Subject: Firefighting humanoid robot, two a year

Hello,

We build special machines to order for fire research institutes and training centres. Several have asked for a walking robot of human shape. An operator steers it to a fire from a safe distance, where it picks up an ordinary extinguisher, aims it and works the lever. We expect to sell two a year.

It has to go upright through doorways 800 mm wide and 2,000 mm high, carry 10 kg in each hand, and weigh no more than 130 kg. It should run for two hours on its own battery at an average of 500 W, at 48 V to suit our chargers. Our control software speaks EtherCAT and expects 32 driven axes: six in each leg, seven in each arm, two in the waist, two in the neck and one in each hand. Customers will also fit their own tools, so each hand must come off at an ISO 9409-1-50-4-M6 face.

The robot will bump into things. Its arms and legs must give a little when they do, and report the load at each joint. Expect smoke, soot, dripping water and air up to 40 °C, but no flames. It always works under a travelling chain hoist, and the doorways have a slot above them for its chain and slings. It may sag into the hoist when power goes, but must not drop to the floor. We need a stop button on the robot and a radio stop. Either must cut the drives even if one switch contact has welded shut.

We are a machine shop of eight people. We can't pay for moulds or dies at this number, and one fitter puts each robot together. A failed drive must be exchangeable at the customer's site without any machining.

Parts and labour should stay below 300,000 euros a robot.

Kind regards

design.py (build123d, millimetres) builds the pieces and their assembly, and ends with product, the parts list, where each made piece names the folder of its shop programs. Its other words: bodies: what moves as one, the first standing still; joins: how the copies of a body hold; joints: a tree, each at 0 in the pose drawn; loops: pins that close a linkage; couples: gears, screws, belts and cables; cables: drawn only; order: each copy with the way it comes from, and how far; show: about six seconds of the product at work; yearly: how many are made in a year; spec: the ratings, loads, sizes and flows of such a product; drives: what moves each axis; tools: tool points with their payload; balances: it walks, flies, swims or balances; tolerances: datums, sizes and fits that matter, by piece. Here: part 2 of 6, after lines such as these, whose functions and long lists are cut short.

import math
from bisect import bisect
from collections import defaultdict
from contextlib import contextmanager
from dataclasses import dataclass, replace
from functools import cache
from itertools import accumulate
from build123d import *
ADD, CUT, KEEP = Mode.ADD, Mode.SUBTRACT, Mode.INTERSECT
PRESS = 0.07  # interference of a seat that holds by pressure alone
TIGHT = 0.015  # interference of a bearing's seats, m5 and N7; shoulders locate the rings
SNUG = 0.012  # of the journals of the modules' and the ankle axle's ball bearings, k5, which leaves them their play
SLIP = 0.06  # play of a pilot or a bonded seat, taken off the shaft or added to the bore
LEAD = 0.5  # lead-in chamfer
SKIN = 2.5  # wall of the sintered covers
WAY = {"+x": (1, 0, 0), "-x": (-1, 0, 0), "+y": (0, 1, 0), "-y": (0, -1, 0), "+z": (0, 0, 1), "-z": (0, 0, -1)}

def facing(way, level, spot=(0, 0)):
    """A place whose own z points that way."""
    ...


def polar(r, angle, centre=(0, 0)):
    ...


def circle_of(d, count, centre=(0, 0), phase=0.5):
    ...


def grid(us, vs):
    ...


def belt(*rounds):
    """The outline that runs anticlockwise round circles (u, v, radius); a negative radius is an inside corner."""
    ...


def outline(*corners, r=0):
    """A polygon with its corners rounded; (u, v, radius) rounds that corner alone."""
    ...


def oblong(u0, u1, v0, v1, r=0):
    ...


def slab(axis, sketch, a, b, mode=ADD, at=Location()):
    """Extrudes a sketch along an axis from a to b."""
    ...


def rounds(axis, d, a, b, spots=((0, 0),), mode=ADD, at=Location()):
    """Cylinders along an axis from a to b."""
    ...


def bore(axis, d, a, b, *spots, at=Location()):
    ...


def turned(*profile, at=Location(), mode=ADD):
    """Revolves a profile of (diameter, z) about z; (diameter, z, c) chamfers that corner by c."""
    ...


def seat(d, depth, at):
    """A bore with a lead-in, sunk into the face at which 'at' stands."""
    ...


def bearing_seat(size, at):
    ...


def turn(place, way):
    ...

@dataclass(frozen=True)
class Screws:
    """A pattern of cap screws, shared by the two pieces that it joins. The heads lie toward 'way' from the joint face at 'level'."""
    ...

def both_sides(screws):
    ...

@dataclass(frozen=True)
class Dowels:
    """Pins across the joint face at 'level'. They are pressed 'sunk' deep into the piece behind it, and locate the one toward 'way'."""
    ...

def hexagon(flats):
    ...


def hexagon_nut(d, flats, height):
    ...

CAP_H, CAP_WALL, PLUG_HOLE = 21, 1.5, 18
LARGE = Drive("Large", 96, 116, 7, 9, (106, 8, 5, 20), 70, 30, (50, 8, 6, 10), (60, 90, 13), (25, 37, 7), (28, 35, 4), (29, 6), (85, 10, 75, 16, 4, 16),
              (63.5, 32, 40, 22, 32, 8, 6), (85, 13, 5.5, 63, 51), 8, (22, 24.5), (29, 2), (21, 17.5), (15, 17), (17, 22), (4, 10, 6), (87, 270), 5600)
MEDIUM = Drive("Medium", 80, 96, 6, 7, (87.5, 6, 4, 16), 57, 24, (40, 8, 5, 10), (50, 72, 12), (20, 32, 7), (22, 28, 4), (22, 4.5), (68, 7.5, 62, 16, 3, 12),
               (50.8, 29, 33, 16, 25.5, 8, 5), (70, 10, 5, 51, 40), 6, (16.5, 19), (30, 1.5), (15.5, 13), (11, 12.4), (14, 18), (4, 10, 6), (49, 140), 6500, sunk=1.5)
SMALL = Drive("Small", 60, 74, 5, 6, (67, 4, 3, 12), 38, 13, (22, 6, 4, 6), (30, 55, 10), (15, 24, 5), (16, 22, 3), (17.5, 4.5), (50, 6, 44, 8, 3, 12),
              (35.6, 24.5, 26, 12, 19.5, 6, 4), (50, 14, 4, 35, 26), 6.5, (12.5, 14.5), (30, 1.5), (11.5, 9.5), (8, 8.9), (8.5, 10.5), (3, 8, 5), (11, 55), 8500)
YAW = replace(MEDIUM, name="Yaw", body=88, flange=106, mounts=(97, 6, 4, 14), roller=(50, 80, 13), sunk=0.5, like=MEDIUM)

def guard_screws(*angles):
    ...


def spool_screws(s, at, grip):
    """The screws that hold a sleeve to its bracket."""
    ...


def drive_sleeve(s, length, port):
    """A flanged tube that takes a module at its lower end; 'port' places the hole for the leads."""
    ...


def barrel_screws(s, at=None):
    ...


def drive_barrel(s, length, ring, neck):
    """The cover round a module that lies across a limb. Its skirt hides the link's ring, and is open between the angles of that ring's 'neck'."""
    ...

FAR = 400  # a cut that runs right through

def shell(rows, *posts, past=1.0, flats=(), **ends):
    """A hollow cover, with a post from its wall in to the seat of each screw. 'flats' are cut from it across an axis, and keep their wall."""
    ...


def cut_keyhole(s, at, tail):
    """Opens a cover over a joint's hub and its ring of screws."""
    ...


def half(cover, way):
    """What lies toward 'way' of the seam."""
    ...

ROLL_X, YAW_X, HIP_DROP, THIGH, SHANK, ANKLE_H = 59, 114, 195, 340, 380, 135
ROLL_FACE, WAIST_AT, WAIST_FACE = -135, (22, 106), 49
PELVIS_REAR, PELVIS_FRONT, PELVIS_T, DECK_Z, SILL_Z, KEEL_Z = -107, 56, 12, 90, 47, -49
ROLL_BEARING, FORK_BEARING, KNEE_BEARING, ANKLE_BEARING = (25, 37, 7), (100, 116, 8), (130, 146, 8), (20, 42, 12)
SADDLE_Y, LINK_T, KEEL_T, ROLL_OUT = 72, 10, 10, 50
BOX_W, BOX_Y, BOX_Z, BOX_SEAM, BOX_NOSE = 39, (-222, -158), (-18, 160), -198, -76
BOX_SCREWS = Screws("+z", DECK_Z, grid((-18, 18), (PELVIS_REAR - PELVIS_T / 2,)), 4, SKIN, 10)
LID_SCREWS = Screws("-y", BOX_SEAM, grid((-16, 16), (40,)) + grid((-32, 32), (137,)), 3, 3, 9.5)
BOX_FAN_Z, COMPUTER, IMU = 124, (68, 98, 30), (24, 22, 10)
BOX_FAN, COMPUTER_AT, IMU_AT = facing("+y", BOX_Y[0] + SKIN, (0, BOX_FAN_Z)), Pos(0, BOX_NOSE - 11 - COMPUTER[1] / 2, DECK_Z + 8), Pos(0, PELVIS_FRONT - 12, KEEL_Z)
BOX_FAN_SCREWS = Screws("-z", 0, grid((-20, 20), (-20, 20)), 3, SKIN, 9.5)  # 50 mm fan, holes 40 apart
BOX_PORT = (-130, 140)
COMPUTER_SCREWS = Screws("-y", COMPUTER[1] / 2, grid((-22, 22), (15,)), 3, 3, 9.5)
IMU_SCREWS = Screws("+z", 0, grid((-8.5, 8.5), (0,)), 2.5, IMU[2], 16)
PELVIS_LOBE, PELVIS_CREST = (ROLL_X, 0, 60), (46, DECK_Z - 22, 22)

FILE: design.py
@cache
def pelvis_box():
    (rear, front), (low, top) = BOX_Y, BOX_Z

    def form(t):
        with BuildPart(mode=Mode.PRIVATE) as solid:
            slab("y", belt((-12, low + 9, 9 - t), (12, low + 9, 9 - t), (65, 48, -40 - t), (BOX_W - 20, 94, 20 - t), (BOX_W - 16, top - 16, 16 - t),
                           (16 - BOX_W, top - 16, 16 - t), (20 - BOX_W, 94, 20 - t), (-65, 48, -40 - t)), rear - 1, BOX_NOSE - t)
            slab("x", belt((rear + 18 + t, low - 10, 0), (FAR, low - 10, 0), (FAR, FAR, 0), (rear + t, FAR, 0), (rear + 200, 92, 200 - t)), -FAR, FAR, KEEP)
            fillet([e for e in solid.edges() if e.bounding_box().max.Y < BOX_SEAM and not (e.bounding_box().size.X > 2 * 24)], 7 - t)
            slab("x", oblong(front - t, 0, -FAR, DECK_Z + t, 4 + t), -FAR, FAR, CUT)
        return solid.part

    with BuildPart() as box:
        add(form(0))
        turned((0, -12), (70, -12), (70, 4, 1.5), (62, 4), (62, 0), (0, 0), at=facing("-y", rear, (0, BOX_FAN_Z)))  # rim round the fan's grille
        with BuildPart(mode=CUT):
            add(form(SKIN))
            LID_SCREWS.cut(13, -10, 8)
            replace(COMPUTER_SCREWS, at=COMPUTER_AT).cut(8, -12, 0)
        BOX_SCREWS.clear(well=FAR)
        LID_SCREWS.clear(well=40)
        LID_SCREWS.cut(2.3, -9, 0)
        replace(COMPUTER_SCREWS, at=COMPUTER_AT).cut(2.3, -9, 0)
        replace(BOX_FAN_SCREWS, at=BOX_FAN).clear()
        for k in range(-3, 4):  # grille of the fan
            reach = math.sqrt(25 ** 2 - (7 * k) ** 2)
            slab("y", oblong(-reach, reach, BOX_FAN_Z + 7 * k - 2, BOX_FAN_Z + 7 * k + 2, 1.5), rear - 1, rear + 4, CUT)
        bore("x", 4, -FAR, FAR, *grid((rear + 11,), range(100, 129, 7)))
        bore("x", 18, -FAR, FAR, BOX_PORT)  # cable ways
    return box.part


def make_pelvis_box():
    with BuildPart() as box:
        add(pelvis_box())
        slab("y", oblong(-FAR, FAR, -FAR, FAR), -FAR, BOX_SEAM, CUT)
    return box.part


def make_pelvis_box_lid():
    with BuildPart() as lid:
        add(pelvis_box())
        slab("y", oblong(-FAR, FAR, -FAR, FAR), BOX_SEAM, 0, CUT)
    return lid.part


def unit_box(w, d, h, r=3):
    with BuildPart() as unit:
        slab("z", oblong(-w / 2, w / 2, -d / 2, d / 2, r), 0, h)
    return unit.part


def make_motion_computer():
    with BuildPart() as computer:
        add(unit_box(*COMPUTER))
        COMPUTER_SCREWS.clear(well=FAR)
    return computer.part


def make_inertial_unit():
    with BuildPart() as unit:
        add(unit_box(*IMU))
        IMU_SCREWS.clear()
    return unit.part


def make_tapping_screw():
    with BuildPart() as screw:
        turned((0, -9.5), (0.6, -9.5), (2.9, -7.2), (2.9, 0), (5.5, 0), (5.5, 2.4, 1), (0, 2.4))
    return screw.part


# ---------------------------------------------------------------- hip
HIP_TUBE, HIP_BORE, HIP_TOP, HIP_FOOT, YAW_FACE, HIP_CAP_T = 124, 110, 42, -121, -126, 12
BRACKET_BACK, BRACKET_FLAT, BRACKET_BOW, BOSS_R, BOSS_HOLE = -150, 34, 220, 52, 54
YAW_DRIVE = facing("-z", YAW_FACE)
SILL, PLUG_X = YAW_FACE - YAW.seat + 12, 56
HIP_WINDOW = (-13, 13, -50, -12)  # the leg's cables enter below the roll axis, so this stays in the pelvis cover's notch over the whole roll range
BRACKET_SCREWS, EDGE_R = Screws("-y", -SADDLE_Y, circle_of(78, 12), 5, 8, 40), 4
LINK_SCREWS = Screws("+y", SADDLE_Y, circle_of(78, 4), 5, 5, 30)
BRACKET_SETS = [replace(BRACKET_SCREWS, spots=tuple(polar(39, angle + half) for angle in (-near, near) for half in (0, 180) if not half or near > 15), length=length)
                for near, length in ((15, 40), (45, 30), (75, 25))]  # a row that is open toward the hub; each ends in the round wall
SADDLE_DOWELS = Dowels("-y", -HIP_TUBE / 2, grid((0,), (-35, 35)), length=24, diamond=True)  # from the yaw housing through a saddle into bracket or link
HIP_CAP_SCREWS = Screws("+z", HIP_TOP, tuple(polar((HIP_TUBE + HIP_BORE) / 4, angle) for angle in (-70, 70)), 3, 6, 12)
PLUG_SCREW = Screws("-z", SILL, ((PLUG_X, 0),), 4, 7.5, 16)
PITCH_FACE, BARREL_R, BARREL_X, FAN_TILT, FAN, FAN_T = 76, 60, 60, 12, 60, 25
PITCH_DRIVE = facing("+x", PITCH_FACE)
END_CAP_SCREWS = Screws("-x", -BARREL_X, circle_of(113, 4), 3, 2.5, 10)
HIP_FAN = Rot(-FAN_TILT, 0, 0) * facing("-y", -BARREL_R - 3)
FAN_SCREWS = Screws("+z", 0, grid((-25, 25), (-25, 25)), 4, FAN_T - 2, 30)  # 60 mm fan, holes 50 apart


def brim(part, way):
    """The edges in which a piece's outline meets its face on that side."""
    walls = [f for f in part.faces() if abs(f.normal_at().dot(Vector(WAY[way]))) < 1e-6]
    return [e for f in part.faces() if f.normal_at().dot(Vector(WAY[way])) > 0.1 for e in f.edges() if any(e.is_same(w) for wall in walls for w in wall.edges())]


def make_hip_bracket():
    """Drawn about the yaw axis."""
    end = BRACKET_FLAT - YAW_X + BRACKET_BOW
    with BuildPart() as bracket:
        slab("y", belt((-YAW_X, 0, 42), (-72, -191, -150), (0, 0, BOSS_R), (-72, 191, -150)), BRACKET_BACK - 1, -SADDLE_Y)
        slab("z", outline((-FAR, 100), (-FAR, BRACKET_BACK), (end, BRACKET_BACK, BRACKET_BOW), (end, 100)), -FAR, FAR, KEEP)
        fillet(brim(bracket, "-y"), EDGE_R + 2)
        with BuildPart(mode=CUT):
            slab("y", oblong(-FAR, FAR, -FAR, FAR), PELVIS_REAR - PELVIS_T - 2, 0)
            slab("y", belt((0, 0, BOSS_R - 2), (100, -140, 0), (100, 140, 0)), -FAR, 0, CUT)
        bore("y", LARGE.flange + 4, ROLL_FACE, 0, (-YAW_X, 0))
        bore("y", BOSS_HOLE, -FAR, 0)
        bore("y", 66, -FAR, BRACKET_BACK + 4, (-YAW_X, 0))
        LARGE.cut_output(facing("-y", ROLL_FACE, (-YAW_X, 0)), ROLL_FACE - BRACKET_BACK)
        for screws in BRACKET_SETS:
            screws.clear()
            screws.cut(12.5, screws.grip, FAR)
        replace(SADDLE_DOWELS, level=-SADDLE_Y).slide(LINK_T)
    return bracket.part


def make_hip_front_link():
    with BuildPart() as link:
        slab("y", belt((-YAW_X, 0, 28), (0, 0, BOSS_R)), SADDLE_Y, SADDLE_Y + LINK_T)
        bearing_seat(ROLL_BEARING, facing("-y", SADDLE_Y, (-YAW_X, 0)))
        bore("y", ROLL_BEARING[1] - 4, 0, FAR, (-YAW_X, 0))
        bore("y", 60, 0, FAR)
        bore("y", 44, 0, FAR, (-64, 0))
        LINK_SCREWS.clear(well=LINK_T)
        replace(SADDLE_DOWELS, way="+y", level=SADDLE_Y).slide(LINK_T)
    return link.part


def make_hip_saddle():
    with BuildPart() as saddle:  # a piece apart from the yaw housing
        rounds("y", 96, -SADDLE_Y, -44)
        bore("z", HIP_TUBE, -FAR, FAR)
        bore("y", 60, -FAR, 0)
        BRACKET_SCREWS.clear(below=40)
        replace(SADDLE_DOWELS, way="+y", level=-SADDLE_Y).slide(12)
    return saddle.part


def make_hip_yaw_housing():
    floor = YAW_FACE - YAW.seat
    with BuildPart() as housing:
        turned((HIP_BORE, HIP_TOP, LEAD), (HIP_TUBE, HIP_TOP), (HIP_TUBE, HIP_FOOT, 1), (YAW.flange + 2, HIP_FOOT, LEAD), (YAW.flange + 2, floor),
               (YAW.body, floor, LEAD), (YAW.body, SILL), (HIP_BORE, SILL))
        YAW.mount(YAW_DRIVE).tap(SILL - floor)
        YAW.mount_dowel(YAW_DRIVE).slide()
        slab("x", oblong(-23, 23, SILL, -18, 7), MEDIUM.body / 2, FAR, CUT)
        slab("x", oblong(-12, 12, 2, 26, 7), MEDIUM.body / 2, FAR, CUT)
        bore("y", 24, -FAR, FAR)
        slab("x", oblong(*HIP_WINDOW, 7), -FAR, -MEDIUM.body / 2, CUT)
        slab("x", oblong(-20, 20, -94, -76, 7), -FAR, -MEDIUM.body / 2, CUT)
        for at in (None, Rot(0, 0, 180)):  # alike in front and behind, so that it serves both legs
            replace(BRACKET_SCREWS, at=at).tap(42)
            replace(SADDLE_DOWELS, sunk=8, at=at).press()
        HIP_CAP_SCREWS.tap()
        PLUG_SCREW.clear(well=20)
    return housing.part


def make_hip_cap():
    top = HIP_TOP + HIP_CAP_T
    with BuildPart() as cap:
        turned((56, top, 1), (HIP_TUBE - 0.4, top, 2), (HIP_TUBE - 0.4, HIP_TOP), (HIP_BORE - 2, HIP_TOP), (HIP_BORE - 2, top - 3), (56, top - 3))
        with BuildPart():
            rounds("z", HIP_BORE, HIP_TOP, top - 1)
            slab("x", oblong(-FAR, FAR, 0, FAR), -43, FAR, CUT)
        slab("y", outline((-HIP_TUBE / 2, HIP_TOP + 1), (16 - HIP_TUBE / 2, top), (-HIP_TUBE / 2, top)), -FAR, FAR, CUT)  # passes the waist when the hip rolls fully out
        HIP_CAP_SCREWS.clear()
        for x, y in HIP_CAP_SCREWS.spots:
            slab("z", belt((x, y, 3.1), (2 * x, 2 * y, 3.1)), HIP_TOP + HIP_CAP_SCREWS.grip, top, CUT)
    return cap.part


def make_leg_connector():
    with BuildPart() as plug:
        turned((4, 0), (30, 0, 1), (30, 8), (27, 8), (27, 12), (30, 12), (30, 44, 1), (26, 44), (26, 50), (29, 50), (29, 56), (24, 56), (24, 72, 1), (0, 72), (0, 10), (4, 10))
    return plug.part


def make_right_hip_pitch_housing():
    neck = facing("-z", YAW_FACE + HIP_DROP)
    with BuildPart() as housing:
        rounds("x", 2 * BARREL_R, -BARREL_X, BARREL_X)
        pad = [turn(HIP_FAN, (0, v, 0)) + HIP_FAN.position for v in (FAN / 2, -FAN / 2)]
        slab("x", belt((0, 0, BARREL_R), (30, neck.position.Z, 0), (-30, neck.position.Z, 0), *[(p.Y, p.Z, 0) for p in pad]), -31, 31)
        bore("x", 106, -FAR, BARREL_X - 24)
        LARGE.cut_mount(PITCH_DRIVE, 30)
        MEDIUM.cut_output(neck, 30)
        bore("z", 52, -FAR, 0)  # access to the yaw screws
        bore("z", 40, -30, 0, at=HIP_FAN)
        replace(FAN_SCREWS, at=HIP_FAN).tap()
        END_CAP_SCREWS.tap()
    return housing.part


def make_yaw_collar():
    """Bonded on the inner side of the pitch housing, under the yaw housing's foot."""
    top = YAW_FACE + HIP_DROP
    with BuildPart() as collar:
        turned((96, 0), (114, 0), (114, top, 1), (96, top))
        slab("z", oblong(-33, FAR, -FAR, FAR), 0, top, CUT)
        slab("x", oblong(-FAR, FAR, 0, BARREL_R - 4), -FAR, 0, CUT)
        bore("x", 2 * BARREL_R + SLIP, -FAR, 0)
    return collar.part


def make_hip_end_cap():
    journal = FORK_BEARING[0] + TIGHT
    with BuildPart() as cap:
        turned((94, -3), (106 - SLIP, -3, LEAD), (106 - SLIP, 0), (122, 0), (122, 5.5), (journal + 4, 5.5), (journal + 4, 6), (journal, 6), (journal, 19, 1.5),
               (PLUG_HOLE, 19), (PLUG_HOLE, 16.5), (94, 16.5), at=facing("-x", -BARREL_X))
        END_CAP_SCREWS.clear(well=3)
    return cap.part


def make_fan():
    with BuildPart() as fan:
        slab("z", oblong(-FAN / 2, FAN / 2, -FAN / 2, FAN / 2, 4), 0, FAN_T)
        bore("z", FAN - 4, 0, FAN_T)
        rounds("z", 20, 2, FAN_T)
        for d in (28, 38, 48):  # finger guard
            turned((d - 2, FAN_T - 2), (d + 2, FAN_T - 2), (d + 2, FAN_T), (d - 2, FAN_T))
        with Locations((0, 0, FAN_T - 1)), PolarLocations(19, 4):
            Box(20, 2, 2)
        with Locations((0, 0, 11)), PolarLocations(17.5, 7):
            Box(18, 1, 16, rotation=(40, 0, 0))
        FAN_SCREWS.clear(well=2)
    return fan.part


def make_box_fan():
    with BuildPart() as fan:
        slab("z", oblong(-25, 25, -25, 25, 4), 0, 10)
        bore("z", 47, 0, 10)
        rounds("z", 20, 0, 10)
        with Locations((0, 0, 5)), PolarLocations(16.5, 7):
            Box(15, 1, 9, rotation=(40, 0, 0))
        BOX_FAN_SCREWS.cut(2.3, -10, 0)
    return fan.part


# ---------------------------------------------------------------- thigh, knee and shank
KNEE_ROD, KNEE_LEAN, KNEE_CRANK, KNEE_PHASE = 150, 22, 130, 232  # the crank's angle from +y with the knee straight: 16 off dead centre, 7.5 kN in the rod at the peak
ANKLE_CRANK, ANKLE_PHASE, COWL_H, KNEE_SLOT = 112, 160, 10, 180
GUARD_R, GUARD_REACH, HIP_GUARD_AT, HIP_GUARD_SCREW = 54, 76, 126, 5  # angles on the clamp ring
KNEE_GUARD_SCREW = 180 - KNEE_LEAN - HIP_GUARD_AT - HIP_GUARD_SCREW  # shares a hole with the hip guard
HIP_GUARD = PITCH_DRIVE * Rot(0, 0, HIP_GUARD_AT)
KNEE_MOTOR = polar(KNEE_ROD, 90 - KNEE_LEAN, (0, -THIGH))
PLATE_T, INNER_X, KNEE_RING, HUB_T = 10, -66, 82, 12
OUTER_X, KNEE_FACE, ANKLE_FACE, LEVER_X = PITCH_FACE - PLATE_T, PITCH_FACE - LARGE.seat, -80, 78
KNEE_ROD_X, ANKLE_ROD_X, BALL_W, ROD_END = 123, -109, 14, 26
WASHER, CLEVIS_PIN, CLEVIS_R, CLEVIS_T, SET_SCREW = (10.5, 20, 2), (10, 35), 12, 8, (4, 6)  # each rod end lies between two washers in a fork
CLEVIS_GAP = BALL_W + 2 * WASHER[2]
CLEVIS_OUT = CLEVIS_GAP / 2 + CLEVIS_T
KNEE_EYE, LEVER_EYE, ANKLE_EYE = Pos(KNEE_CRANK, 0, KNEE_ROD_X - KNEE_FACE), Pos(KNEE_CRANK, 0, KNEE_ROD_X - LEVER_X), Pos(ANKLE_CRANK, 0, ANKLE_FACE - ANKLE_ROD_X)
KNEE_DRIVE, ANKLE_DRIVE = facing("+x", KNEE_FACE, KNEE_MOTOR), facing("-x", ANKLE_FACE)
KNEE_GUARD = KNEE_DRIVE * Rot(0, 0, -KNEE_LEAN)
WEB_Y, WEB_Z, THIGH_WAIST = (-40, -23), (-222, -94), (112, -288, -40)
WEB_SPOTS = grid((WEB_Y[1] - 5,), (-212, -158, -104))
WEB_OUTER_SCREWS, WEB_INNER_SCREWS = Screws("+x", OUTER_X, WEB_SPOTS, 5, 5, 16), Screws("-x", INNER_X, WEB_SPOTS, 5, 5, 16)
PANEL_SCREWS = Screws("-y", WEB_Y[0], grid((-28, 28), (-165, -115)), 3, 2, 6)
THIGH_SLEEVE_OUTER = spool_screws(LARGE, facing("+x", OUTER_X, KNEE_MOTOR), 4)
THIGH_SLEEVE_INNER = spool_screws(LARGE, facing("-x", INNER_X, KNEE_MOTOR), 4)
COWL_SCREWS = Screws("+z", 0, circle_of(110, 2, phase=0.125), 3, 3, 10)
COWL = facing("-x", INNER_X - PLATE_T, KNEE_MOTOR)
KNEE_D, KNEE_FLAT, SHIN_D, SHIN_BORE, NECK_T, FORK_Z, FORK_X, FORK_T = 134, 58, 64, 58, 8, -245, 52, 12
SHIN_SPIGOT = SHIN_BORE - 0.3  # an epoxy gap in the tube's raw bore
AXLE_D = 25  # its shoulders are 24.5 across their faces; a 6004 asks 23.2
GROOVE_D, GROOVE_X, GROOVE_ROOM = 22, 20, 8  # the ankle's cable runs back under the module in a groove of the knee housing
KNEE_FAN = facing("-y", -KNEE_FLAT)
LEVER_SCREWS = Screws("+z", 0, circle_of(118, 8), 5, 6, 16)
KNEE_LEVER = facing("+x", LEVER_X) * Rot(0, 0, KNEE_PHASE)
LEVER_DOWELS, KNEE_BORE, NECK_SPIGOT = Dowels("+z", 0, circle_of(118, 2), 6, 16, 9), 108, 50
KNEE_SADDLE_SCREWS = Screws("+z", KNEE_D / 2, grid((-18, 18), (0,)), 3, 3, 10, Rot(43, 0, 0))
KNEE_CAP_SCREWS = Screws("+z", HUB_T, circle_of(108, 4), 3, 2, 8)
NECK_SCREWS = Screws("-z", -KNEE_FLAT, circle_of(76, 4), 6, NECK_T, 16)
SHIN_Z = (FORK_Z + 22, -KNEE_FLAT - NECK_T)
SHIN_SCREWS = [Screws(way, sum(WAY[way]) * SHIN_BORE / 2, ((0, SHIN_Z[0] + 14), (0, SHIN_Z[1] - 20)), 5, (SHIN_D - SHIN_BORE) / 2, 10) for way in ("+x", "-x")]
FORK_SCREWS = Screws("+x", FORK_X, grid((-20, 20), (FORK_Z - 14, FORK_Z + 14)), 6, 6, 20)
FORK_DOWELS = Dowels("+x", FORK_X, grid((-22, 22), (FORK_Z,)), 6, 16, 9, diamond=True)


def make_right_thigh_outer_plate():
    face = PITCH_FACE + HUB_T
    with BuildPart() as plate:
        slab("x", belt((0, -THIGH, KNEE_RING), THIGH_WAIST, (*KNEE_MOTOR, 63), (138, -69, -90), (0, 0, -WEB_Y[0]), (WEB_Y[0] - 60, WEB_Z[0], -60)), OUTER_X, face + 1)
        slab("y", outline((0, FAR), (0, -2 * FAR), (PITCH_FACE, -2 * FAR), (PITCH_FACE, -130, 100), (face, -72, 100), (face, FAR)), -FAR, FAR, KEEP)
        fillet(brim(plate, "+x"), EDGE_R)
        slab("x", oblong(-FAR, FAR, -GUARD_REACH - 1, FAR), 0, PITCH_FACE, CUT)
        slab("x", outline((-18, -90), (-18, -160), (16, -136), (44, -128), (38, -90), r=7), 0, OUTER_X + 6, CUT)
        LARGE.cut_output(PITCH_DRIVE, HUB_T)
        LARGE.cut_mount(KNEE_DRIVE * Rot(0, 0, KNEE_SLOT), PLATE_T, PLATE_T)
        bearing_seat(KNEE_BEARING, facing("-x", OUTER_X, (0, -THIGH)))
        bore("x", KNEE_BEARING[1] - 5, 0, FAR, (0, -THIGH))
        bore("x", 2.8, 0, FAR, *[polar(KNEE_RING - 6, angle, (0, -THIGH)) for angle in range(115, 386, 45)], (0, -48), (-2, -224), (-9, -238), (11, -245))  # holes for ties
        WEB_OUTER_SCREWS.clear(well=face)
        THIGH_SLEEVE_OUTER.clear(well=PLATE_T)
    return plate.part


def make_right_thigh_inner_plate():
    with BuildPart() as plate:
        slab("x", belt((0, -THIGH, KNEE_RING), THIGH_WAIST, (*KNEE_MOTOR, 62), (108, -78, -56), (0, 0, 65), *[(WEB_Y[0] - 60, z, -60) for z in WEB_Z[::-1]]), INNER_X - PLATE_T, INNER_X)
        fillet(brim(plate, "-x"), EDGE_R)
        for bearing, spot in ((FORK_BEARING, (0, 0)), (KNEE_BEARING, (0, -THIGH))):
            bearing_seat(bearing, facing("+x", INNER_X, spot))
            bore("x", bearing[1] - 5, -FAR, 0, spot)
        bore("x", LARGE.body - 4, -FAR, 0, KNEE_MOTOR)
        bore("x", 54, -FAR, 0, (10, -108))
        WEB_INNER_SCREWS.clear(well=PLATE_T)
        THIGH_SLEEVE_INNER.clear(well=PLATE_T)
        replace(COWL_SCREWS, at=COWL).tap(PLATE_T)
    return plate.part


def make_thigh_web():
    """Lies flush between the two plates, and makes a channel of them."""
    with BuildPart() as web:
        slab("y", oblong(INNER_X, OUTER_X, *WEB_Z), *WEB_Y)
        slab("y", oblong(INNER_X + 16, OUTER_X - 16, -FAR, 0), WEB_Y[0] + 4, WEB_Y[1], CUT)
        for (_, low), (_, top) in zip(WEB_SPOTS, WEB_SPOTS[1:]):
            slab("y", oblong(INNER_X + 3, OUTER_X - 3, low + 6, top - 6, 11), WEB_Y[0] + 4, WEB_Y[1], CUT)
        slab("y", oblong(INNER_X + 18, OUTER_X - 18, -FAR, WEB_Z[0] + 12, 14), -FAR, 0, CUT)  # arch over the knee
        WEB_OUTER_SCREWS.tap()
        WEB_INNER_SCREWS.tap()
        PANEL_SCREWS.tap()
    return web.part


def make_thigh_panel():
    with BuildPart() as panel:
        slab("y", oblong(-48, 48, -178, -102, 2), WEB_Y[0] - PANEL_SCREWS.grip, WEB_Y[0])
        PANEL_SCREWS.clear()
    return panel.part


def make_thigh_sleeve():
    return drive_sleeve(LARGE, OUTER_X - INNER_X, 93)


def make_knee_drive_cowl():
    with BuildPart() as cowl:
        turned((97, 0), (118, 0), (118, 3), (102, 3), (102, COWL_H, 4), (0, COWL_H), (0, COWL_H - SKIN), (97, COWL_H - SKIN, 2.5))
        replace(COWL_SCREWS, spots=circle_of(110, 2, phase=0)).clear()
    return cowl.part


def make_right_hip_guard():
    """A crescent on the drive's clamp ring, pointed above; its skirt runs on to a blunt end below."""
    with BuildPart() as guard:
        slab("z", outline((44, 22), (45, -22), polar(GUARD_REACH - 3, -52), polar(FAR, -52), polar(FAR, 50), polar(GUARD_REACH, 50), polar(60, 40)), -1, 12)
        with BuildPart():
            slab("z", outline((0, 0), polar(FAR, -44), polar(FAR, 66)), -9, -1)
            bore("z", LARGE.flange + 1, -9, -1)
        turned((98, -9), (2 * GUARD_REACH, -9, 1), (2 * GUARD_REACH, 12, 2), (98, 12), mode=KEEP)
        with BuildSketch(Plane.XY.offset(12)):
            for start, end in ((-34, -8), (8, 36)):
                SlotArc(Edge.make_circle(GUARD_REACH - 8, start_angle=start, end_angle=end), 5)
        extrude(amount=-21, mode=CUT)
        bore("z", 4, 4, 12, *[polar(GUARD_R + 3, angle) for angle in (-23, -14, 14, 23)])
        guard_screws(HIP_GUARD_SCREW).clear(well=12)
    return guard.part.moved(HIP_GUARD)


def make_knee_guard():
    with BuildPart() as guard:
        turned((90, -1), (LARGE.flange + 1, -1), (LARGE.flange + 1, -12), (130, -12), (130, 8, 3), (90, 8, 1.5))
        slab("z", outline((0, 0), polar(FAR, -76), (FAR, 0), polar(FAR, 92)), -12, 8, KEEP)
        with BuildSketch(Plane.XY.offset(8)):
            SlotArc(Edge.make_circle(GUARD_R, start_angle=-35, end_angle=35), 7)
        extrude(amount=-6, mode=CUT)
        bore("z", 7, 3, 8, *[polar(GUARD_R, angle) for angle in (-75, -55, 55, 75)])
        guard_screws(KNEE_GUARD_SCREW).clear()
    return guard.part


def make_knee_saddle():
    with BuildPart() as saddle:  # lies on the knee housing above its fan
        slab("x", outline((0, 0), polar(FAR, 116), polar(FAR, 150)), -27, 27)
        rounds("x", KNEE_D + 12, -27, 27, mode=KEEP)
        bore("x", KNEE_D + SLIP, -27, 27)
        KNEE_SADDLE_SCREWS.clear(well=6, below=1)
    return saddle.part


PELVIS_SLOPE = Vector(PELVIS_CREST[:2]) - Vector(PELVIS_LOBE[:2])
ROLL_PAD = Pos(ROLL_X, -96, 0) * Rot(0, 90 - math.degrees(math.atan2(PELVIS_SLOPE.Y, PELVIS_SLOPE.X) - math.acos((PELVIS_LOBE[2] - PELVIS_CREST[2]) / PELVIS_SLOPE.length)), 0) * Pos(-47, 0, PELVIS_LOBE[2])


def make_roll_pad():
    """Bonded to the slanted side of the pelvis. It is a guard: the controller ends the hip's range."""
    with BuildPart() as pad:
        slab("y", outline((-11, 0), (13, 0), (-10, 22), (-22, 10), r=2), -10, 10)
    return pad.part


def set_screw_at(eye):
    return eye * facing("+x", CLEVIS_PIN[0] / 2 + SET_SCREW[1], (0, CLEVIS_OUT - CLEVIS_T / 2))

def cut_clevis(eye, depth, r=7):
    """A fork that opens toward +x of 'eye', with its reamed hole and the set screw that keeps the pin."""
    slab("y", oblong(-depth, 40, -CLEVIS_GAP / 2, CLEVIS_GAP / 2, r), -FAR, FAR, CUT, eye)
    seat(CLEVIS_PIN[0], 48, eye * Pos(0, 0, CLEVIS_OUT))
    bore("z", SET_SCREW[0], -SET_SCREW[1] - 1, 4, at=set_screw_at(eye))


def make_set_screw():
    d, length = SET_SCREW
    with BuildPart() as screw:
        turned((0, -length), (d, -length, 0.12 * d), (d, 0), (0, 0))
        slab("z", hexagon(d / 2), -2.5, 0, CUT)
    return screw.part


def make_knee_crank():
    middle, under, face = KNEE_EYE.position.Z, 10, 20  # the arm swings over the guard
    with BuildPart() as crank:
        slab("z", belt((0, 0, 37), (110, -213, -200), (KNEE_CRANK, 0, CLEVIS_R), (110, 213, -200)), under, middle + CLEVIS_OUT)
        slab("y", outline((-FAR, face), (24, face, 30), (66, middle + CLEVIS_OUT, 40), (FAR, middle + CLEVIS_OUT), (0, FAR)), -FAR, FAR, CUT)
        rounds("z", 74, 0, under)
        bore("z", 64, HUB_T, FAR)
        LARGE.cut_output(Location(), HUB_T)
        cut_clevis(KNEE_EYE, 63)
    return crank.part


def make_ankle_crank():
    under, middle = ANKLE_FACE - COWL.position.X + COWL_H + 1, ANKLE_EYE.position.Z  # the arm swings over the knee drive's cowl
    with BuildPart() as crank:
        rounds("z", 74, 0, under)
        slab("z", belt((0, 0, 37), (ANKLE_CRANK, 0, CLEVIS_R)), under, middle - 13)
        slab("z", belt((ANKLE_CRANK - 60, 0, CLEVIS_R), (ANKLE_CRANK, 0, CLEVIS_R)), under, middle + CLEVIS_OUT)
        bore("z", 64, HUB_T, FAR)
        LARGE.cut_output(Location(), HUB_T)
        cut_clevis(ANKLE_EYE, 48)
    return crank.part


def make_right_knee_lever():
    middle, tip = LEVER_EYE.position.Z, (KNEE_CRANK, 0, CLEVIS_R)
    low, top = middle - CLEVIS_OUT - 2, middle + CLEVIS_OUT
    with BuildPart() as lever:  # a teardrop, whose point curves out over the knee drive's clamp ring
        slab("z", belt((0, 0, 72), (128, -95, -80), tip, (128, 95, -80)), 0, top)
        slab("y", outline((-FAR, 0), (77, 0, 11), (94, low, 20), (FAR, low), (FAR, top), (96, top, 12), (72, HUB_T, 11), (-FAR, HUB_T)), -FAR, FAR, KEEP)
        slab("z", outline((70, 16.5), (0, -FAR), (FAR, -FAR), (130, -12.8)), middle - CLEVIS_GAP / 2, top, CUT)  # room for the rod when the knee is straight
        rounds("z", KNEE_BORE - SLIP, -2.5, 0)
        bore("z", 98, -FAR, HUB_T)
        LEVER_SCREWS.clear(well=HUB_T)
        LEVER_DOWELS.slide(HUB_T)  # through, for the reamer; the knee cap covers them
        KNEE_CAP_SCREWS.tap()
        cut_clevis(LEVER_EYE, 28, 0)
    return lever.part


def make_knee_cap():
    with BuildPart() as cap:
        turned((0, HUB_T + 4), (96, HUB_T + 4), (100, HUB_T), (128, HUB_T), (128, HUB_T + 2), (120, HUB_T + 2), (118, HUB_T + 6), (0, HUB_T + 6))
        turned((97, HUB_T + 5.2), (100, HUB_T + 5.2), (100, HUB_T + 6), (97, HUB_T + 6), mode=CUT)  # seam round the middle disc
        with BuildSketch(Plane.XY.offset(HUB_T + 6)):
            SlotArc(Edge.make_circle(53.5, start_angle=-120, end_angle=-80), 5)
        extrude(amount=-2.5, mode=CUT)
        KNEE_CAP_SCREWS.clear(well=5)
    return cap.part


def push_rod(centres, d):
    end = centres - ROD_END
    with BuildPart() as rod:
        turned((0, -ROD_END), (15, -ROD_END), (d, -ROD_END - 16), (d, 16 - end), (15, -end), (0, -end))
        bore("z", 10, -ROD_END - 28, 0)
        bore("z", 10, -centres, 28 - end)
    return rod.part


def make_knee_rod():
    return push_rod(KNEE_ROD, 17)


def make_ankle_rod():
    return push_rod(SHANK, 23)


def make_rod_end_body():
    with BuildPart() as eye:
        rounds("x", 28, -5.25, 5.25)
        rounds("z", 10, -48, -12)
        Sphere(9.6, mode=CUT)
    return eye.part


def make_rod_lock_nut():
    return hexagon_nut(10, 16, 5)


def make_rod_end_ball():
    with BuildPart() as ball:
        Sphere(9.525)
        rounds("x", 20, -BALL_W / 2, BALL_W / 2, mode=KEEP)
        bore("x", 10.05, -BALL_W, BALL_W)
    return ball.part


def make_right_knee_housing():
    journal, inner, floor, hollow, waist = KNEE_BEARING[0] + TIGHT, INNER_X - KNEE_BEARING[2] - 1, ANKLE_FACE - LARGE.seat, KNEE_BORE, 115
    with BuildPart() as housing:
        turned((hollow, LEVER_X, LEAD), (journal, LEVER_X, LEAD), (journal, OUTER_X), (KNEE_D, OUTER_X), (KNEE_D, 62), (waist, 62), (waist, 36), (KNEE_D, 36), (KNEE_D, -36),
               (waist, -36), (waist, -56), (KNEE_D, -56), (KNEE_D, INNER_X), (journal, INNER_X), (journal, inner, LEAD), (LARGE.flange + 1, inner), (LARGE.flange + 1, floor),
               (LARGE.body, floor, LEAD), (LARGE.body, floor + 16), (hollow, floor + 16), at=facing("+x", 0))
        slab("x", oblong(-FAR, FAR, -FAR, -KNEE_FLAT), -50, 50, CUT)
        slab("x", oblong(-FAR, -KNEE_FLAT, -FAR, FAR), -50, 50, CUT)
        LARGE.mount(ANKLE_DRIVE).tap()
        LARGE.mount_dowel(ANKLE_DRIVE).slide()
        replace(LEVER_SCREWS, at=KNEE_LEVER).tap(LEVER_X - 64)
        replace(LEVER_DOWELS, at=KNEE_LEVER).press()
        KNEE_SADDLE_SCREWS.tap()
        replace(FAN_SCREWS, at=KNEE_FAN).tap(16)
        NECK_SCREWS.tap(16)
        bore("y", 40, -FAR, 0)
        bore("z", NECK_SPIGOT, -FAR, 0)
        bore("x", GROOVE_D, GROOVE_X, FAR, (0, (GROOVE_D - LARGE.body) / 2 - GROOVE_ROOM))
        bore("y", PLUG_HOLE, 0, FAR, (46, 0))  # cable way
    return housing.part


def make_shin_neck():
    top, spigot = -KNEE_FLAT, SHIN_SPIGOT
    with BuildPart() as neck:
        turned((44, top + 2, 1.5), (NECK_SPIGOT - SLIP, top + 2, 0.3), (NECK_SPIGOT - SLIP, top), (90, top), (90, SHIN_Z[1], 1), (spigot, SHIN_Z[1]), (spigot, SHIN_Z[1] - 34, 1), (44, SHIN_Z[1] - 34))
        NECK_SCREWS.clear()
        for screws in SHIN_SCREWS:
            screws.tap()
    return neck.part


def make_shin_tube():
    with BuildPart() as tube:
        rounds("z", SHIN_D, *SHIN_Z)
        bore("z", SHIN_BORE, *SHIN_Z)
        for screws in SHIN_SCREWS:
            screws.clear(below=3)
    return tube.part


def make_fork_block():
    with BuildPart() as block:
        slab("z", oblong(-FORK_X, FORK_X, -SHIN_D / 2 + 2, SHIN_D / 2 - 2), FORK_Z - 22, SHIN_Z[0])
        rounds("z", SHIN_SPIGOT, SHIN_Z[0], SHIN_Z[0] + 26)
        slab("z", oblong(-30, 30, -25, 25, 11), FORK_Z - 22, FORK_Z + 16, CUT)
        bore("z", 44, -FAR, 0)
        bore("x", 24, -FAR, FAR, (0, FORK_Z))
        for screws in (FORK_SCREWS, replace(FORK_SCREWS, at=Rot(0, 0, 180)), *SHIN_SCREWS):
            screws.tap()
        for dowels in both_sides(FORK_DOWELS):
            dowels.press()
    return block.part


def make_fork_plate():
    with BuildPart() as plate:
        slab("x", belt((0, -SHANK, 29), (46, FORK_Z - 44, -24), (0, FORK_Z, 38), (-46, FORK_Z - 44, -24)), FORK_X, FORK_X + FORK_T + 1)
        bearing_seat(ANKLE_BEARING, facing("-x", FORK_X, (0, -SHANK)))
        slab("x", belt((0, 48 - SHANK, 17), (0, FORK_Z - 42, 13)), FORK_X, FORK_X + 9, CUT)
        bore("x", ANKLE_BEARING[1] - 4, 0, FAR, (0, -SHANK))
        bore("x", 24, 0, FAR, (0, FORK_Z))
        FORK_SCREWS.clear(well=FORK_T)
        FORK_DOWELS.slide()
    return plate.part


# ---------------------------------------------------------------- ankle and foot
HEEL_FACE, ANKLE_FRONT, ANKLE_W, TOE_Y, CRADLE_Z, CRADLE_W, SENSOR_Y, SENSOR_H = -135, 24, 50, 32, (-78, -68), 34, -20, 30
FOOT_L, FOOT_W, FOOT_R, SOLE_T = 320, 160, 38, 6
FOOT_DRIVE = facing("-y", HEEL_FACE) * Rot(0, 0, 90)
HEEL_PIN_AT = polar(ANKLE_CRANK, ANKLE_PHASE)
HEEL_LEVER = Pos(0, HEEL_PIN_AT[0], 0)
HEEL_EYE = facing("-x", ANKLE_ROD_X, (0, HEEL_PIN_AT[1]))
HEEL_LEVER_SCREWS = Screws("-x", -ANKLE_W, grid((-8, 22), (-10, 10)), 8, 10, 20)
HEEL_LEVER_DOWELS = Dowels("-x", -ANKLE_W, grid((7,), (-12, 12)), 6, 16, 8, diamond=True)  # these take the rod's push and its twist, the screws its prying
NOSE_SCREWS = Screws("+y", ANKLE_FRONT, circle_of(90, 4), 3, 3, 10)
CRADLE_SPOTS, CRADLE_PINS = (grid(xs, (sum(CRADLE_Z) / 2,)) for xs in ((-17, 0, 17), (-28, 28)))
HEEL_DOWELS, TOE_DOWELS = Dowels("-y", HEEL_FACE, CRADLE_PINS, 5, 20, 10), Dowels("+y", TOE_Y, CRADLE_PINS, 5, 20, 11)  # they carry the weight, and the roll's peak with 2.5 kN each
TOE_BEARING = (25, 52, 15)  # 6205, 7.8 kN static: a landing on the toes at 2 g puts 4 kN on it
HEEL_SCREWS, TOE_SCREWS = Screws("-y", HEEL_FACE, CRADLE_SPOTS, 5, HUB_T, 25), Screws("+y", TOE_Y, CRADLE_SPOTS, 5, PLATE_T, 20)
SENSOR_Z = CRADLE_Z[0] - SENSOR_H
SENSOR_TOP_SCREWS = Screws("+z", CRADLE_Z[0], circle_of(70, 8, (0, SENSOR_Y)), 6, 4, 12)
SENSOR_FOOT_SCREWS = Screws("-z", SENSOR_Z, circle_of(70, 8, (0, SENSOR_Y)), 6, 8, 16)


def make_ankle_housing():
    with BuildPart() as housing:
        slab("y", belt((0, 0, 48), (ANKLE_W, -19, 0), (ANKLE_W, 19, 0), (0, 0, 48), (-ANKLE_W, 19, 0), (-ANKLE_W, -19, 0)), HEEL_FACE - MEDIUM.seat, ANKLE_FRONT)
        MEDIUM.cut_mount(FOOT_DRIVE, 60)
        seat(84, 96, facing("+y", ANKLE_FRONT))
        bore("x", AXLE_D, -FAR, FAR)
        bore("z", PLUG_HOLE, 0, FAR, (0, -25))  # cable way
        for screws, dowels in zip(both_sides(HEEL_LEVER_SCREWS), both_sides(HEEL_LEVER_DOWELS)):  # a lever goes on either side
            replace(screws, at=HEEL_LEVER).tap(16)
            replace(dowels, at=HEEL_LEVER).press()
        NOSE_SCREWS.tap()
    return housing.part


def make_ankle_axle():
    end, journal, middle = FORK_X + ANKLE_BEARING[2], ANKLE_BEARING[0] + SNUG, AXLE_D + PRESS
    with BuildPart() as axle:
        turned((12, -end), (journal, -end, LEAD), (journal, -FORK_X), (middle, -FORK_X, 0.3), (middle, FORK_X, 0.3), (journal, FORK_X), (journal, end, LEAD), (12, end))
    return axle.part


def make_ankle_nose():
    journal, shoulder, face = TOE_BEARING[0] + TIGHT, 32, TOE_Y - ANKLE_FRONT
    with BuildPart() as nose:
        turned((78, -3), (84 - SLIP, -3, LEAD), (84 - SLIP, 0), (98, 0), (98, 3), (82, 3), (shoulder, 7), (shoulder, face), (journal, face), (journal, face + TOE_BEARING[2], LEAD),
               (10, face + TOE_BEARING[2]), (10, 0), (78, 0), at=facing("+y", ANKLE_FRONT))
        NOSE_SCREWS.clear()
    return nose.part


def make_right_heel_lever():
    height, face = HEEL_PIN_AT[1], -ANKLE_W - HEEL_LEVER_SCREWS.grip
    eye, bridge = (0, height, CLEVIS_R), (-17, height - 10, 10)
    with BuildPart() as lever:
        slab("x", belt((-10, -13, 6), (25, -13, 6), (25, 13, 6), eye, bridge), face - 6, -ANKLE_W)
        slab("x", belt(bridge, (4, height - 12, 8), eye), ANKLE_ROD_X - CLEVIS_OUT, -ANKLE_W)
        HEEL_LEVER_SCREWS.clear(well=6)
        HEEL_LEVER_DOWELS.slide()
        cut_clevis(HEEL_EYE, 16)
        bore("x", 6.5, -FAR, 0, (0, height))  # the pin is driven out through this
    return lever.part


def foot_bracket(r, x, z):
    """A round boss on a waisted foot."""
    corner = CRADLE_W - 4, CRADLE_Z[0] + 5
    return belt((0, 0, r), (-x, z, -22), (-corner[0], corner[1], 5), (*corner, 5), (x, z, -22))


def make_heel_bracket():
    with BuildPart() as bracket:
        slab("y", foot_bracket(48, 50, -54), HEEL_FACE - HUB_T, HEEL_FACE)
        MEDIUM.cut_output(FOOT_DRIVE, HUB_T)
        bore("y", 24, -FAR, 0, (0, -48))
        HEEL_SCREWS.clear()
        HEEL_DOWELS.slide(HUB_T)
    return bracket.part


def make_toe_bracket():
    boss = TOE_BEARING[1] + 12
    with BuildPart() as bracket:
        slab("y", foot_bracket(boss / 2, 44, -42), TOE_Y, TOE_Y + PLATE_T)
        rounds("y", boss, TOE_Y + PLATE_T, TOE_Y + TOE_BEARING[2] + 3)
        bearing_seat(TOE_BEARING, facing("-y", TOE_Y))
        bore("y", TOE_BEARING[1] - 6, 0, FAR)
        bore("y", 24, 0, FAR, (0, -48))
        TOE_SCREWS.clear()
        TOE_DOWELS.slide(PLATE_T)
    return bracket.part


def make_foot_cradle():
    with BuildPart() as cradle:
        slab("z", belt((-CRADLE_W, HEEL_FACE, 0), (CRADLE_W, HEEL_FACE, 0), (0, SENSOR_Y, 44), (CRADLE_W, TOE_Y, 0), (-CRADLE_W, TOE_Y, 0), (0, SENSOR_Y, 44)), *CRADLE_Z)
        bore("z", 44, -FAR, 0, (0, SENSOR_Y), (0, -90))
        SENSOR_TOP_SCREWS.clear(well=6)
        HEEL_SCREWS.tap()
        TOE_SCREWS.tap()
        HEEL_DOWELS.press()
        TOE_DOWELS.press()
    return cradle.part


def make_foot_force_sensor():
    with BuildPart() as sensor:
        turned((0, SENSOR_Z), (90, SENSOR_Z, 1), (90, CRADLE_Z[0] - 6), (84, CRADLE_Z[0] - 6), (84, CRADLE_Z[0]), (0, CRADLE_Z[0]), at=Pos(0, SENSOR_Y, 0))
        SENSOR_TOP_SCREWS.tap()
        SENSOR_FOOT_SCREWS.tap()
    return sensor.part


def foot_outline(inset=0):
    return oblong(inset - FOOT_W / 2, FOOT_W / 2 - inset, inset - FOOT_L / 2, FOOT_L / 2 - inset, FOOT_R - inset)


def make_foot_plate():
    low = SOLE_T - ANKLE_H
    with BuildPart() as foot:
        slab("z", foot_outline(), low, low + 13)
        fillet(brim(foot, "+z"), EDGE_R)
        with BuildSketch(Plane.XY.offset(low + 3)) as pockets:  # between the ribs
            add(foot_outline(5))
            for rib in ((-28, -23, -FAR, FAR), (23, 28, -FAR, FAR), (-50, 50, SENSOR_Y - 52, SENSOR_Y + 52), *[(-FAR, FAR, SENSOR_Y + y - 3, SENSOR_Y + y + 3) for y in (-49, 0, 49)]):
                add(oblong(*rib), mode=CUT)
            fillet([v for v in pockets.vertices() if abs(v.X) < 30 or abs(v.Y - SENSOR_Y) < 60], 11)
        extrude(amount=10, mode=CUT)
        rounds("z", 92, low, SENSOR_Z, ((0, SENSOR_Y),))
        bore("z", 50, low + 3, 0, (0, SENSOR_Y))
        SENSOR_FOOT_SCREWS.clear(well=20)
    return foot.part


def make_sole():
    with BuildPart() as sole:
        slab("z", foot_outline(), -ANKLE_H, SOLE_T - ANKLE_H)
    return sole.part


# ---------------------------------------------------------------- arm
UPPER_ARM, ELBOW_AHEAD, FOREARM, FOREARM_BACK = 285, 45, 245, 15
SHOULDER_FACE, LIFT_FACE, ARM_FOOT, ARM_FACE, ELBOW_FACE, LOBE_R, LOBE_T, RING_T = -62, -60, -66, -190, 57, 32, 11, 12
FOREARM_FOOT, WRIST_FOOT, SMALL_SLEEVE, WRIST_FACE, SMALL_RING_T = -64, -51, 100, 52, 10
FOREARM_FACE, HAND_FACE = (foot - SMALL_SLEEVE + SMALL.seat for foot in (FOREARM_FOOT, WRIST_FOOT))
ELBOW_AT, BARREL_L, UPPER_SEAM, BAND_END, FOREARM_SEAM = (ELBOW_AHEAD, -UPPER_ARM), 90, -172, -230, -112
SHOULDER_DRIVE, LIFT_DRIVE, ARM_DRIVE = facing("+x", SHOULDER_FACE), facing("-y", LIFT_FACE), facing("-z", ARM_FACE) * Rot(0, 0, 180)
ELBOW_DRIVE, FOREARM_DRIVE = facing("+x", ELBOW_FACE, ELBOW_AT), facing("-z", FOREARM_FACE, (0, -FOREARM_BACK)) * Rot(0, 0, 180)
WRIST_DRIVE, HAND_DRIVE = facing("+x", WRIST_FACE, (0, -FOREARM)), facing("-z", HAND_FACE) * Rot(0, 0, 180)
BEAD_Z = 9  # depth of the shoulder dome's snap bead
LIFT_SLOT, ELBOW_SLOT, WRIST_SLOT = 180, 120, 90  # these modules are turned so that their leads leave toward the body
LIFT_BARREL, ELBOW_BARREL = (at * Rot(0, 0, slot) * Pos(0, 0, MEDIUM.seat - RING_T) * Rot(180, 0, 0) for at, slot in ((LIFT_DRIVE, LIFT_SLOT), (ELBOW_DRIVE, ELBOW_SLOT)))
WRIST_BARREL = WRIST_DRIVE * Rot(0, 0, WRIST_SLOT) * Pos(0, 0, SMALL.seat - SMALL_RING_T) * Rot(180, 0, 0)
ARM_SLEEVE, FOREARM_SLEEVE, WRIST_SLEEVE = (Pos(0, y, z) * Rot(0, 0, 180) for y, z in ((0, ARM_FOOT), (-FOREARM_BACK, FOREARM_FOOT), (0, WRIST_FOOT)))
ARM_SLEEVE_SCREWS, FOREARM_SLEEVE_SCREWS, WRIST_SLEEVE_SCREWS = spool_screws(MEDIUM, ARM_SLEEVE, 8), spool_screws(SMALL, FOREARM_SLEEVE, 6), spool_screws(SMALL, WRIST_SLEEVE, 6)
ARM_COVER_SCREWS = (Screws("-y", LIFT_FACE - LOBE_T, grid((-20, 20), (-44,)), 3, 2, 8), Screws("+y", 49, grid((-12, 12), (ARM_FOOT + RING_T / 2,)), 3, 2, 6))
FOREARM_COVER_SCREWS = (Screws("+x", ELBOW_FACE + LOBE_T, grid((-20, 12), (-44,)), 3, 2, 8), Screws("-x", -38, grid((-23, -7), (FOREARM_FOOT + 5,)), 3, 2, 6))
WRIST_COVER_SCREWS = (Screws("+x", WRIST_FACE + SMALL_RING_T, grid((-13, 13), (-32,)), 3, 2, 8), Screws("-x", -38, grid((-8, 8), (WRIST_FOOT + 4.5,)), 3, 2, 6))
BAND_SCREWS = Screws("+x", ELBOW_FACE + MEDIUM.seat, grid((-12, 12), (-210,)), 3, 2, 8)
CUP_SCREWS = Screws("+x", ELBOW_FACE + MEDIUM.seat, ((-14, -242), (-16, -262)), 3, 2, 8)
CUFF_SCREWS = Screws("+x", WRIST_FACE + SMALL.seat, grid((-12, 12), (-186,)), 3, 2, 8)
BARREL_D, ELBOW_BARREL_L = MEDIUM.flange + 5, 78
UPPER_ARM_ROWS = [(UPPER_SEAM, -56, 56, -56, 56, 2, 0), (-140, -56, 56, -60, 57, 2, 0), (-100, -58, 58, -72, 58, (2, 2.2), 0), (-58, -57, 57, -83, 56, (2.1, 2.6), 0),
                  (-30, -53, 53, -85, 30, (2.1, 2.6), -28), (0, -50.5, 50.5, -86, -20, 2.5, -58), (20, -46.4, 46.4, -85, -30, 2.5, -58), (36, -35.4, 35.4, -81, -35, 2.4, -58),
                  (46, -20.8, 20.8, -73, -43, 2.2, -58), (50, -7, 7, -64, -52, 2, -58)]
UPPER_ARM_BACK = ((-FAR, FAR), (-FAR, -190), (-53.5, -190), (-77, -58), (-77, FAR))
ELBOW_ROWS = [(-318, -46, 34, -46, 26, 2.8, -8), (-308, -58, 48, -64, 42, 2.8, -8), (-288, -65, 55, -71, 52, 2.8, -8), (-260, -64, 56, -64, 56, 2.5, -2), (BAND_END, -60, 57, -58, 57, 2.1, 0), (-200, -57, 57, -57, 57, 2, 0),
              (UPPER_SEAM - 1, -56, 56, -56, 56, 2, 0)]
ELBOW_SEAM = ((FAR, -340, 0), (FAR, BAND_END, 0), (14, BAND_END - 20, 20), (50, -283, 62), (4, -340, 0))
FOREARM_ROWS = [(FOREARM_SEAM, -58, 58, -73, 43, 2), (-88, -56, 69, -67, 43, 2.3), (-62, -52, 78, -59, 43, 2.8), (-34, -20, 82, -52, 46, 2.7), (0, 30, 84, -50.5, 50.5, 2.5),
                (20, 31, 83, -46.4, 46.4, 2.5), (36, 35, 79, -35.4, 35.4, 2.4), (46, 42, 72, -20.8, 20.8, 2.2), (50, 51, 63, -7, 7, 2)]
FOREARM_FLAT, FOREARM_DECK, WRIST_FLAT, CUFF_NECK = 74, -51.5, 68, (35, -195)
CUFF_ROWS = [(-214, -56, 50, -47, 47, 4), (-194, -57, 51, -52, 50, 3.2), (-165, -60, 58, -60, 55, 2.5), (-128, -63, 63, -66, 59, 2.2), (FOREARM_SEAM - 1, -58, 58, -58, 58, 2)]
CUFF_PANEL, CUFF_PANEL_Y = ((13, -182), (25, -168), (25, -142), (15, -128)), -69
WRIST_ROWS = [(HAND_FACE + 1, -43, 43, -43, 43, 2), (-115, -45, 45, -44, 44, 2), (-82, -55, 58, -44, 44, 2.4), (-50, -68, 70, -44, 44, 3.2), (-25, -74, 73, -41, 41, 4.5), (40, -74, 73, -40, 40, 6)]


def make_shoulder_link():
    ring, neck = LIFT_FACE - MEDIUM.seat, SHOULDER_FACE + LOBE_T + 1
    with BuildPart() as link:
        slab("x", belt((0, 0, LOBE_R), (ring, LOBE_R, 0), (ring, -LOBE_R, 0)), SHOULDER_FACE, SHOULDER_FACE + LOBE_T)
        slab("y", belt((0, 0, MEDIUM.flange / 2), (neck, LOBE_R + 12, -12), (SHOULDER_FACE, LOBE_R, 0), (SHOULDER_FACE, -LOBE_R, 0), (neck, -LOBE_R - 12, -12)), ring, ring + RING_T)
        MEDIUM.cut_output(SHOULDER_DRIVE, LOBE_T)
        MEDIUM.cut_mount(LIFT_DRIVE * Rot(0, 0, LIFT_SLOT), RING_T, RING_T)
        barrel_screws(MEDIUM, LIFT_BARREL).tap(RING_T)
    return link.part


def make_shoulder_barrel():
    d, z = BARREL_D - 4, BARREL_L - BEAD_Z
    with BuildPart() as barrel:
        add(drive_barrel(MEDIUM, BARREL_L, RING_T, (-60, 60)))
        turned((d - 1, z - 2), (d + 1.6, z - 2, 0.6), (d + 1.6, z + 1.6, 0.6), (d - 1, z + 1.6), mode=CUT)  # groove for the dome's bead
    return barrel.part


def make_right_elbow_barrel():
    with BuildPart() as barrel:
        add(drive_barrel(MEDIUM, ELBOW_BARREL_L, RING_T, (-92, 62)).moved(ELBOW_BARREL))
    return barrel.part


def make_small_barrel():
    return drive_barrel(SMALL, BARREL_L, SMALL_RING_T, (-74, 74))


def basket(half, rise, knuckle):
    """An oval of four arcs, 'half' wide and 'rise' high each way, with the radius 'knuckle' at its sides."""
    crown = ((half - knuckle) ** 2 + rise ** 2 - knuckle ** 2) / (2 * (rise - knuckle))
    x, y = polar(knuckle, math.degrees(math.atan2(crown - rise, half - knuckle)), (half - knuckle, 0))
    with BuildSketch(mode=Mode.PRIVATE) as oval:
        with BuildLine():
            for k in (-1, 1):
                ThreePointArc((k * x, -y), (k * half, 0), (k * x, y))
                ThreePointArc((-x, k * y), (0, k * rise), (x, k * y))
        make_face()
    return oval.sketch


def make_shoulder_dome():
    r, lip = BARREL_D / 2, BARREL_D - 4.6
    with BuildPart() as dome:
        with BuildSketch(Plane.XZ):
            add(basket(r, 34, 27))
            add(basket(r - 4, 34 - SKIN, 25), mode=CUT)
            Rectangle(r, r, align=(Align.MIN, Align.MIN), mode=KEEP)
        revolve(axis=Axis.Z)
        turned((2 * r - 8, 0), (lip, 0), (lip, 1.3 - BEAD_Z), (lip + 1.8, 0.4 - BEAD_Z), (lip + 1.8, -BEAD_Z), (lip - 0.6, -2.5 - BEAD_Z), (2 * r - 8, -2.5 - BEAD_Z))
        with Locations((0, 0, -BEAD_Z)), PolarLocations(r, 12):  # slits make snap arms of the lip
            Box(12, 2, 2 * BEAD_Z, mode=CUT)
        slab("x", oblong(-8, 8, -FAR, 0), 0, FAR, CUT)  # cable way
    return dome.part


def make_upper_arm_bracket():
    back, top, heel = LIFT_FACE - LOBE_T, ARM_FOOT + RING_T, 29
    with BuildPart() as bracket:
        slab("y", belt((0, 0, LOBE_R), (-heel, top, 0), (-heel, ARM_FOOT, 0), (heel, ARM_FOOT, 0), (heel, top, 0)), back, LIFT_FACE)
        slab("z", belt((0, 0, 48), (16, 49, 0), (-16, 49, 0), (0, 0, 48), (-heel - 12, LIFT_FACE + 1, -12), (-heel, back, 0), (heel, back, 0),
                       (heel + 12, LIFT_FACE + 1, -12)), ARM_FOOT, top)
        bore("z", MEDIUM.body - 4, ARM_FOOT, ARM_FOOT + RING_T)
        MEDIUM.cut_output(LIFT_DRIVE, LOBE_T)
        ARM_SLEEVE_SCREWS.clear(well=RING_T)
        ARM_COVER_SCREWS[0].tap(LOBE_T)
        ARM_COVER_SCREWS[1].tap()
    return bracket.part


def make_upper_arm_sleeve():
    return drive_sleeve(MEDIUM, ARM_FOOT - ARM_FACE + MEDIUM.seat, 18)


def make_forearm_sleeve():
    return drive_sleeve(SMALL, SMALL_SLEEVE, 15.2)


@cache
def upper_arm_shell():
    with BuildPart() as cover:
        shell(UPPER_ARM_ROWS, *ARM_COVER_SCREWS, flats=[("x", outline(*UPPER_ARM_BACK))], past=(1, -SKIN))
        slab("y", belt((0, 0, 52), (FAR, -36, 0), (FAR, FAR, 0), (-FAR, FAR, 0), (-FAR, -36, 0)), LIFT_FACE + 12, FAR, CUT)
        slab("x", outline((LIFT_FACE, FAR), (LIFT_FACE, -26), (LIFT_FACE + 13, -40), (0, FAR)), -FAR, FAR, CUT)
        bore("y", BARREL_D + 1.6, LIFT_FACE, FAR)
        slab("x", belt((-44, -40, 0), (-14, -72, 18), (14, -74, 18), (40, -40, 0)), 30, FAR, CUT)  # a scoop clears the collar when the arm is raised past upright
        cut_keyhole(MEDIUM, LIFT_DRIVE, 44)
        for k in range(7):  # vents
            slab("y", oblong(-16, 16, -70 - 5 * k, -67.5 - 5 * k), -FAR, 0, CUT)
        bore("y", 4, -FAR, 0, *grid((-7, 7), (UPPER_SEAM + 7,)))
        bore("x", PLUG_HOLE - 4, -FAR, 0, (0, -82))  # cable way
        for screws in ARM_COVER_SCREWS:
            screws.clear(well=30)
    return cover.part


def make_right_upper_arm_rear_shell():
    return half(upper_arm_shell(), "-y")


def make_right_upper_arm_front_shell():
    return half(upper_arm_shell(), "+y")


def make_right_elbow_link():
    face = ELBOW_FACE + MEDIUM.seat
    with BuildPart() as link:
        slab("z", belt((0, 0, 28), (face, -28, 0), (face, 28, 0)), ARM_FACE - LOBE_T, ARM_FACE)
        slab("x", belt((*ELBOW_AT, MEDIUM.flange / 2), (48, -214, -20), (28, ARM_FACE, 0), (-28, ARM_FACE, 0), (-8, -262, 20)), face - RING_T, face)
        MEDIUM.cut_output(ARM_DRIVE, LOBE_T)
        MEDIUM.cut_mount(ELBOW_DRIVE * Rot(0, 0, ELBOW_SLOT), RING_T, RING_T)
        for screws in (barrel_screws(MEDIUM, ELBOW_BARREL), BAND_SCREWS, CUP_SCREWS):
            screws.tap(RING_T)
    return link.part
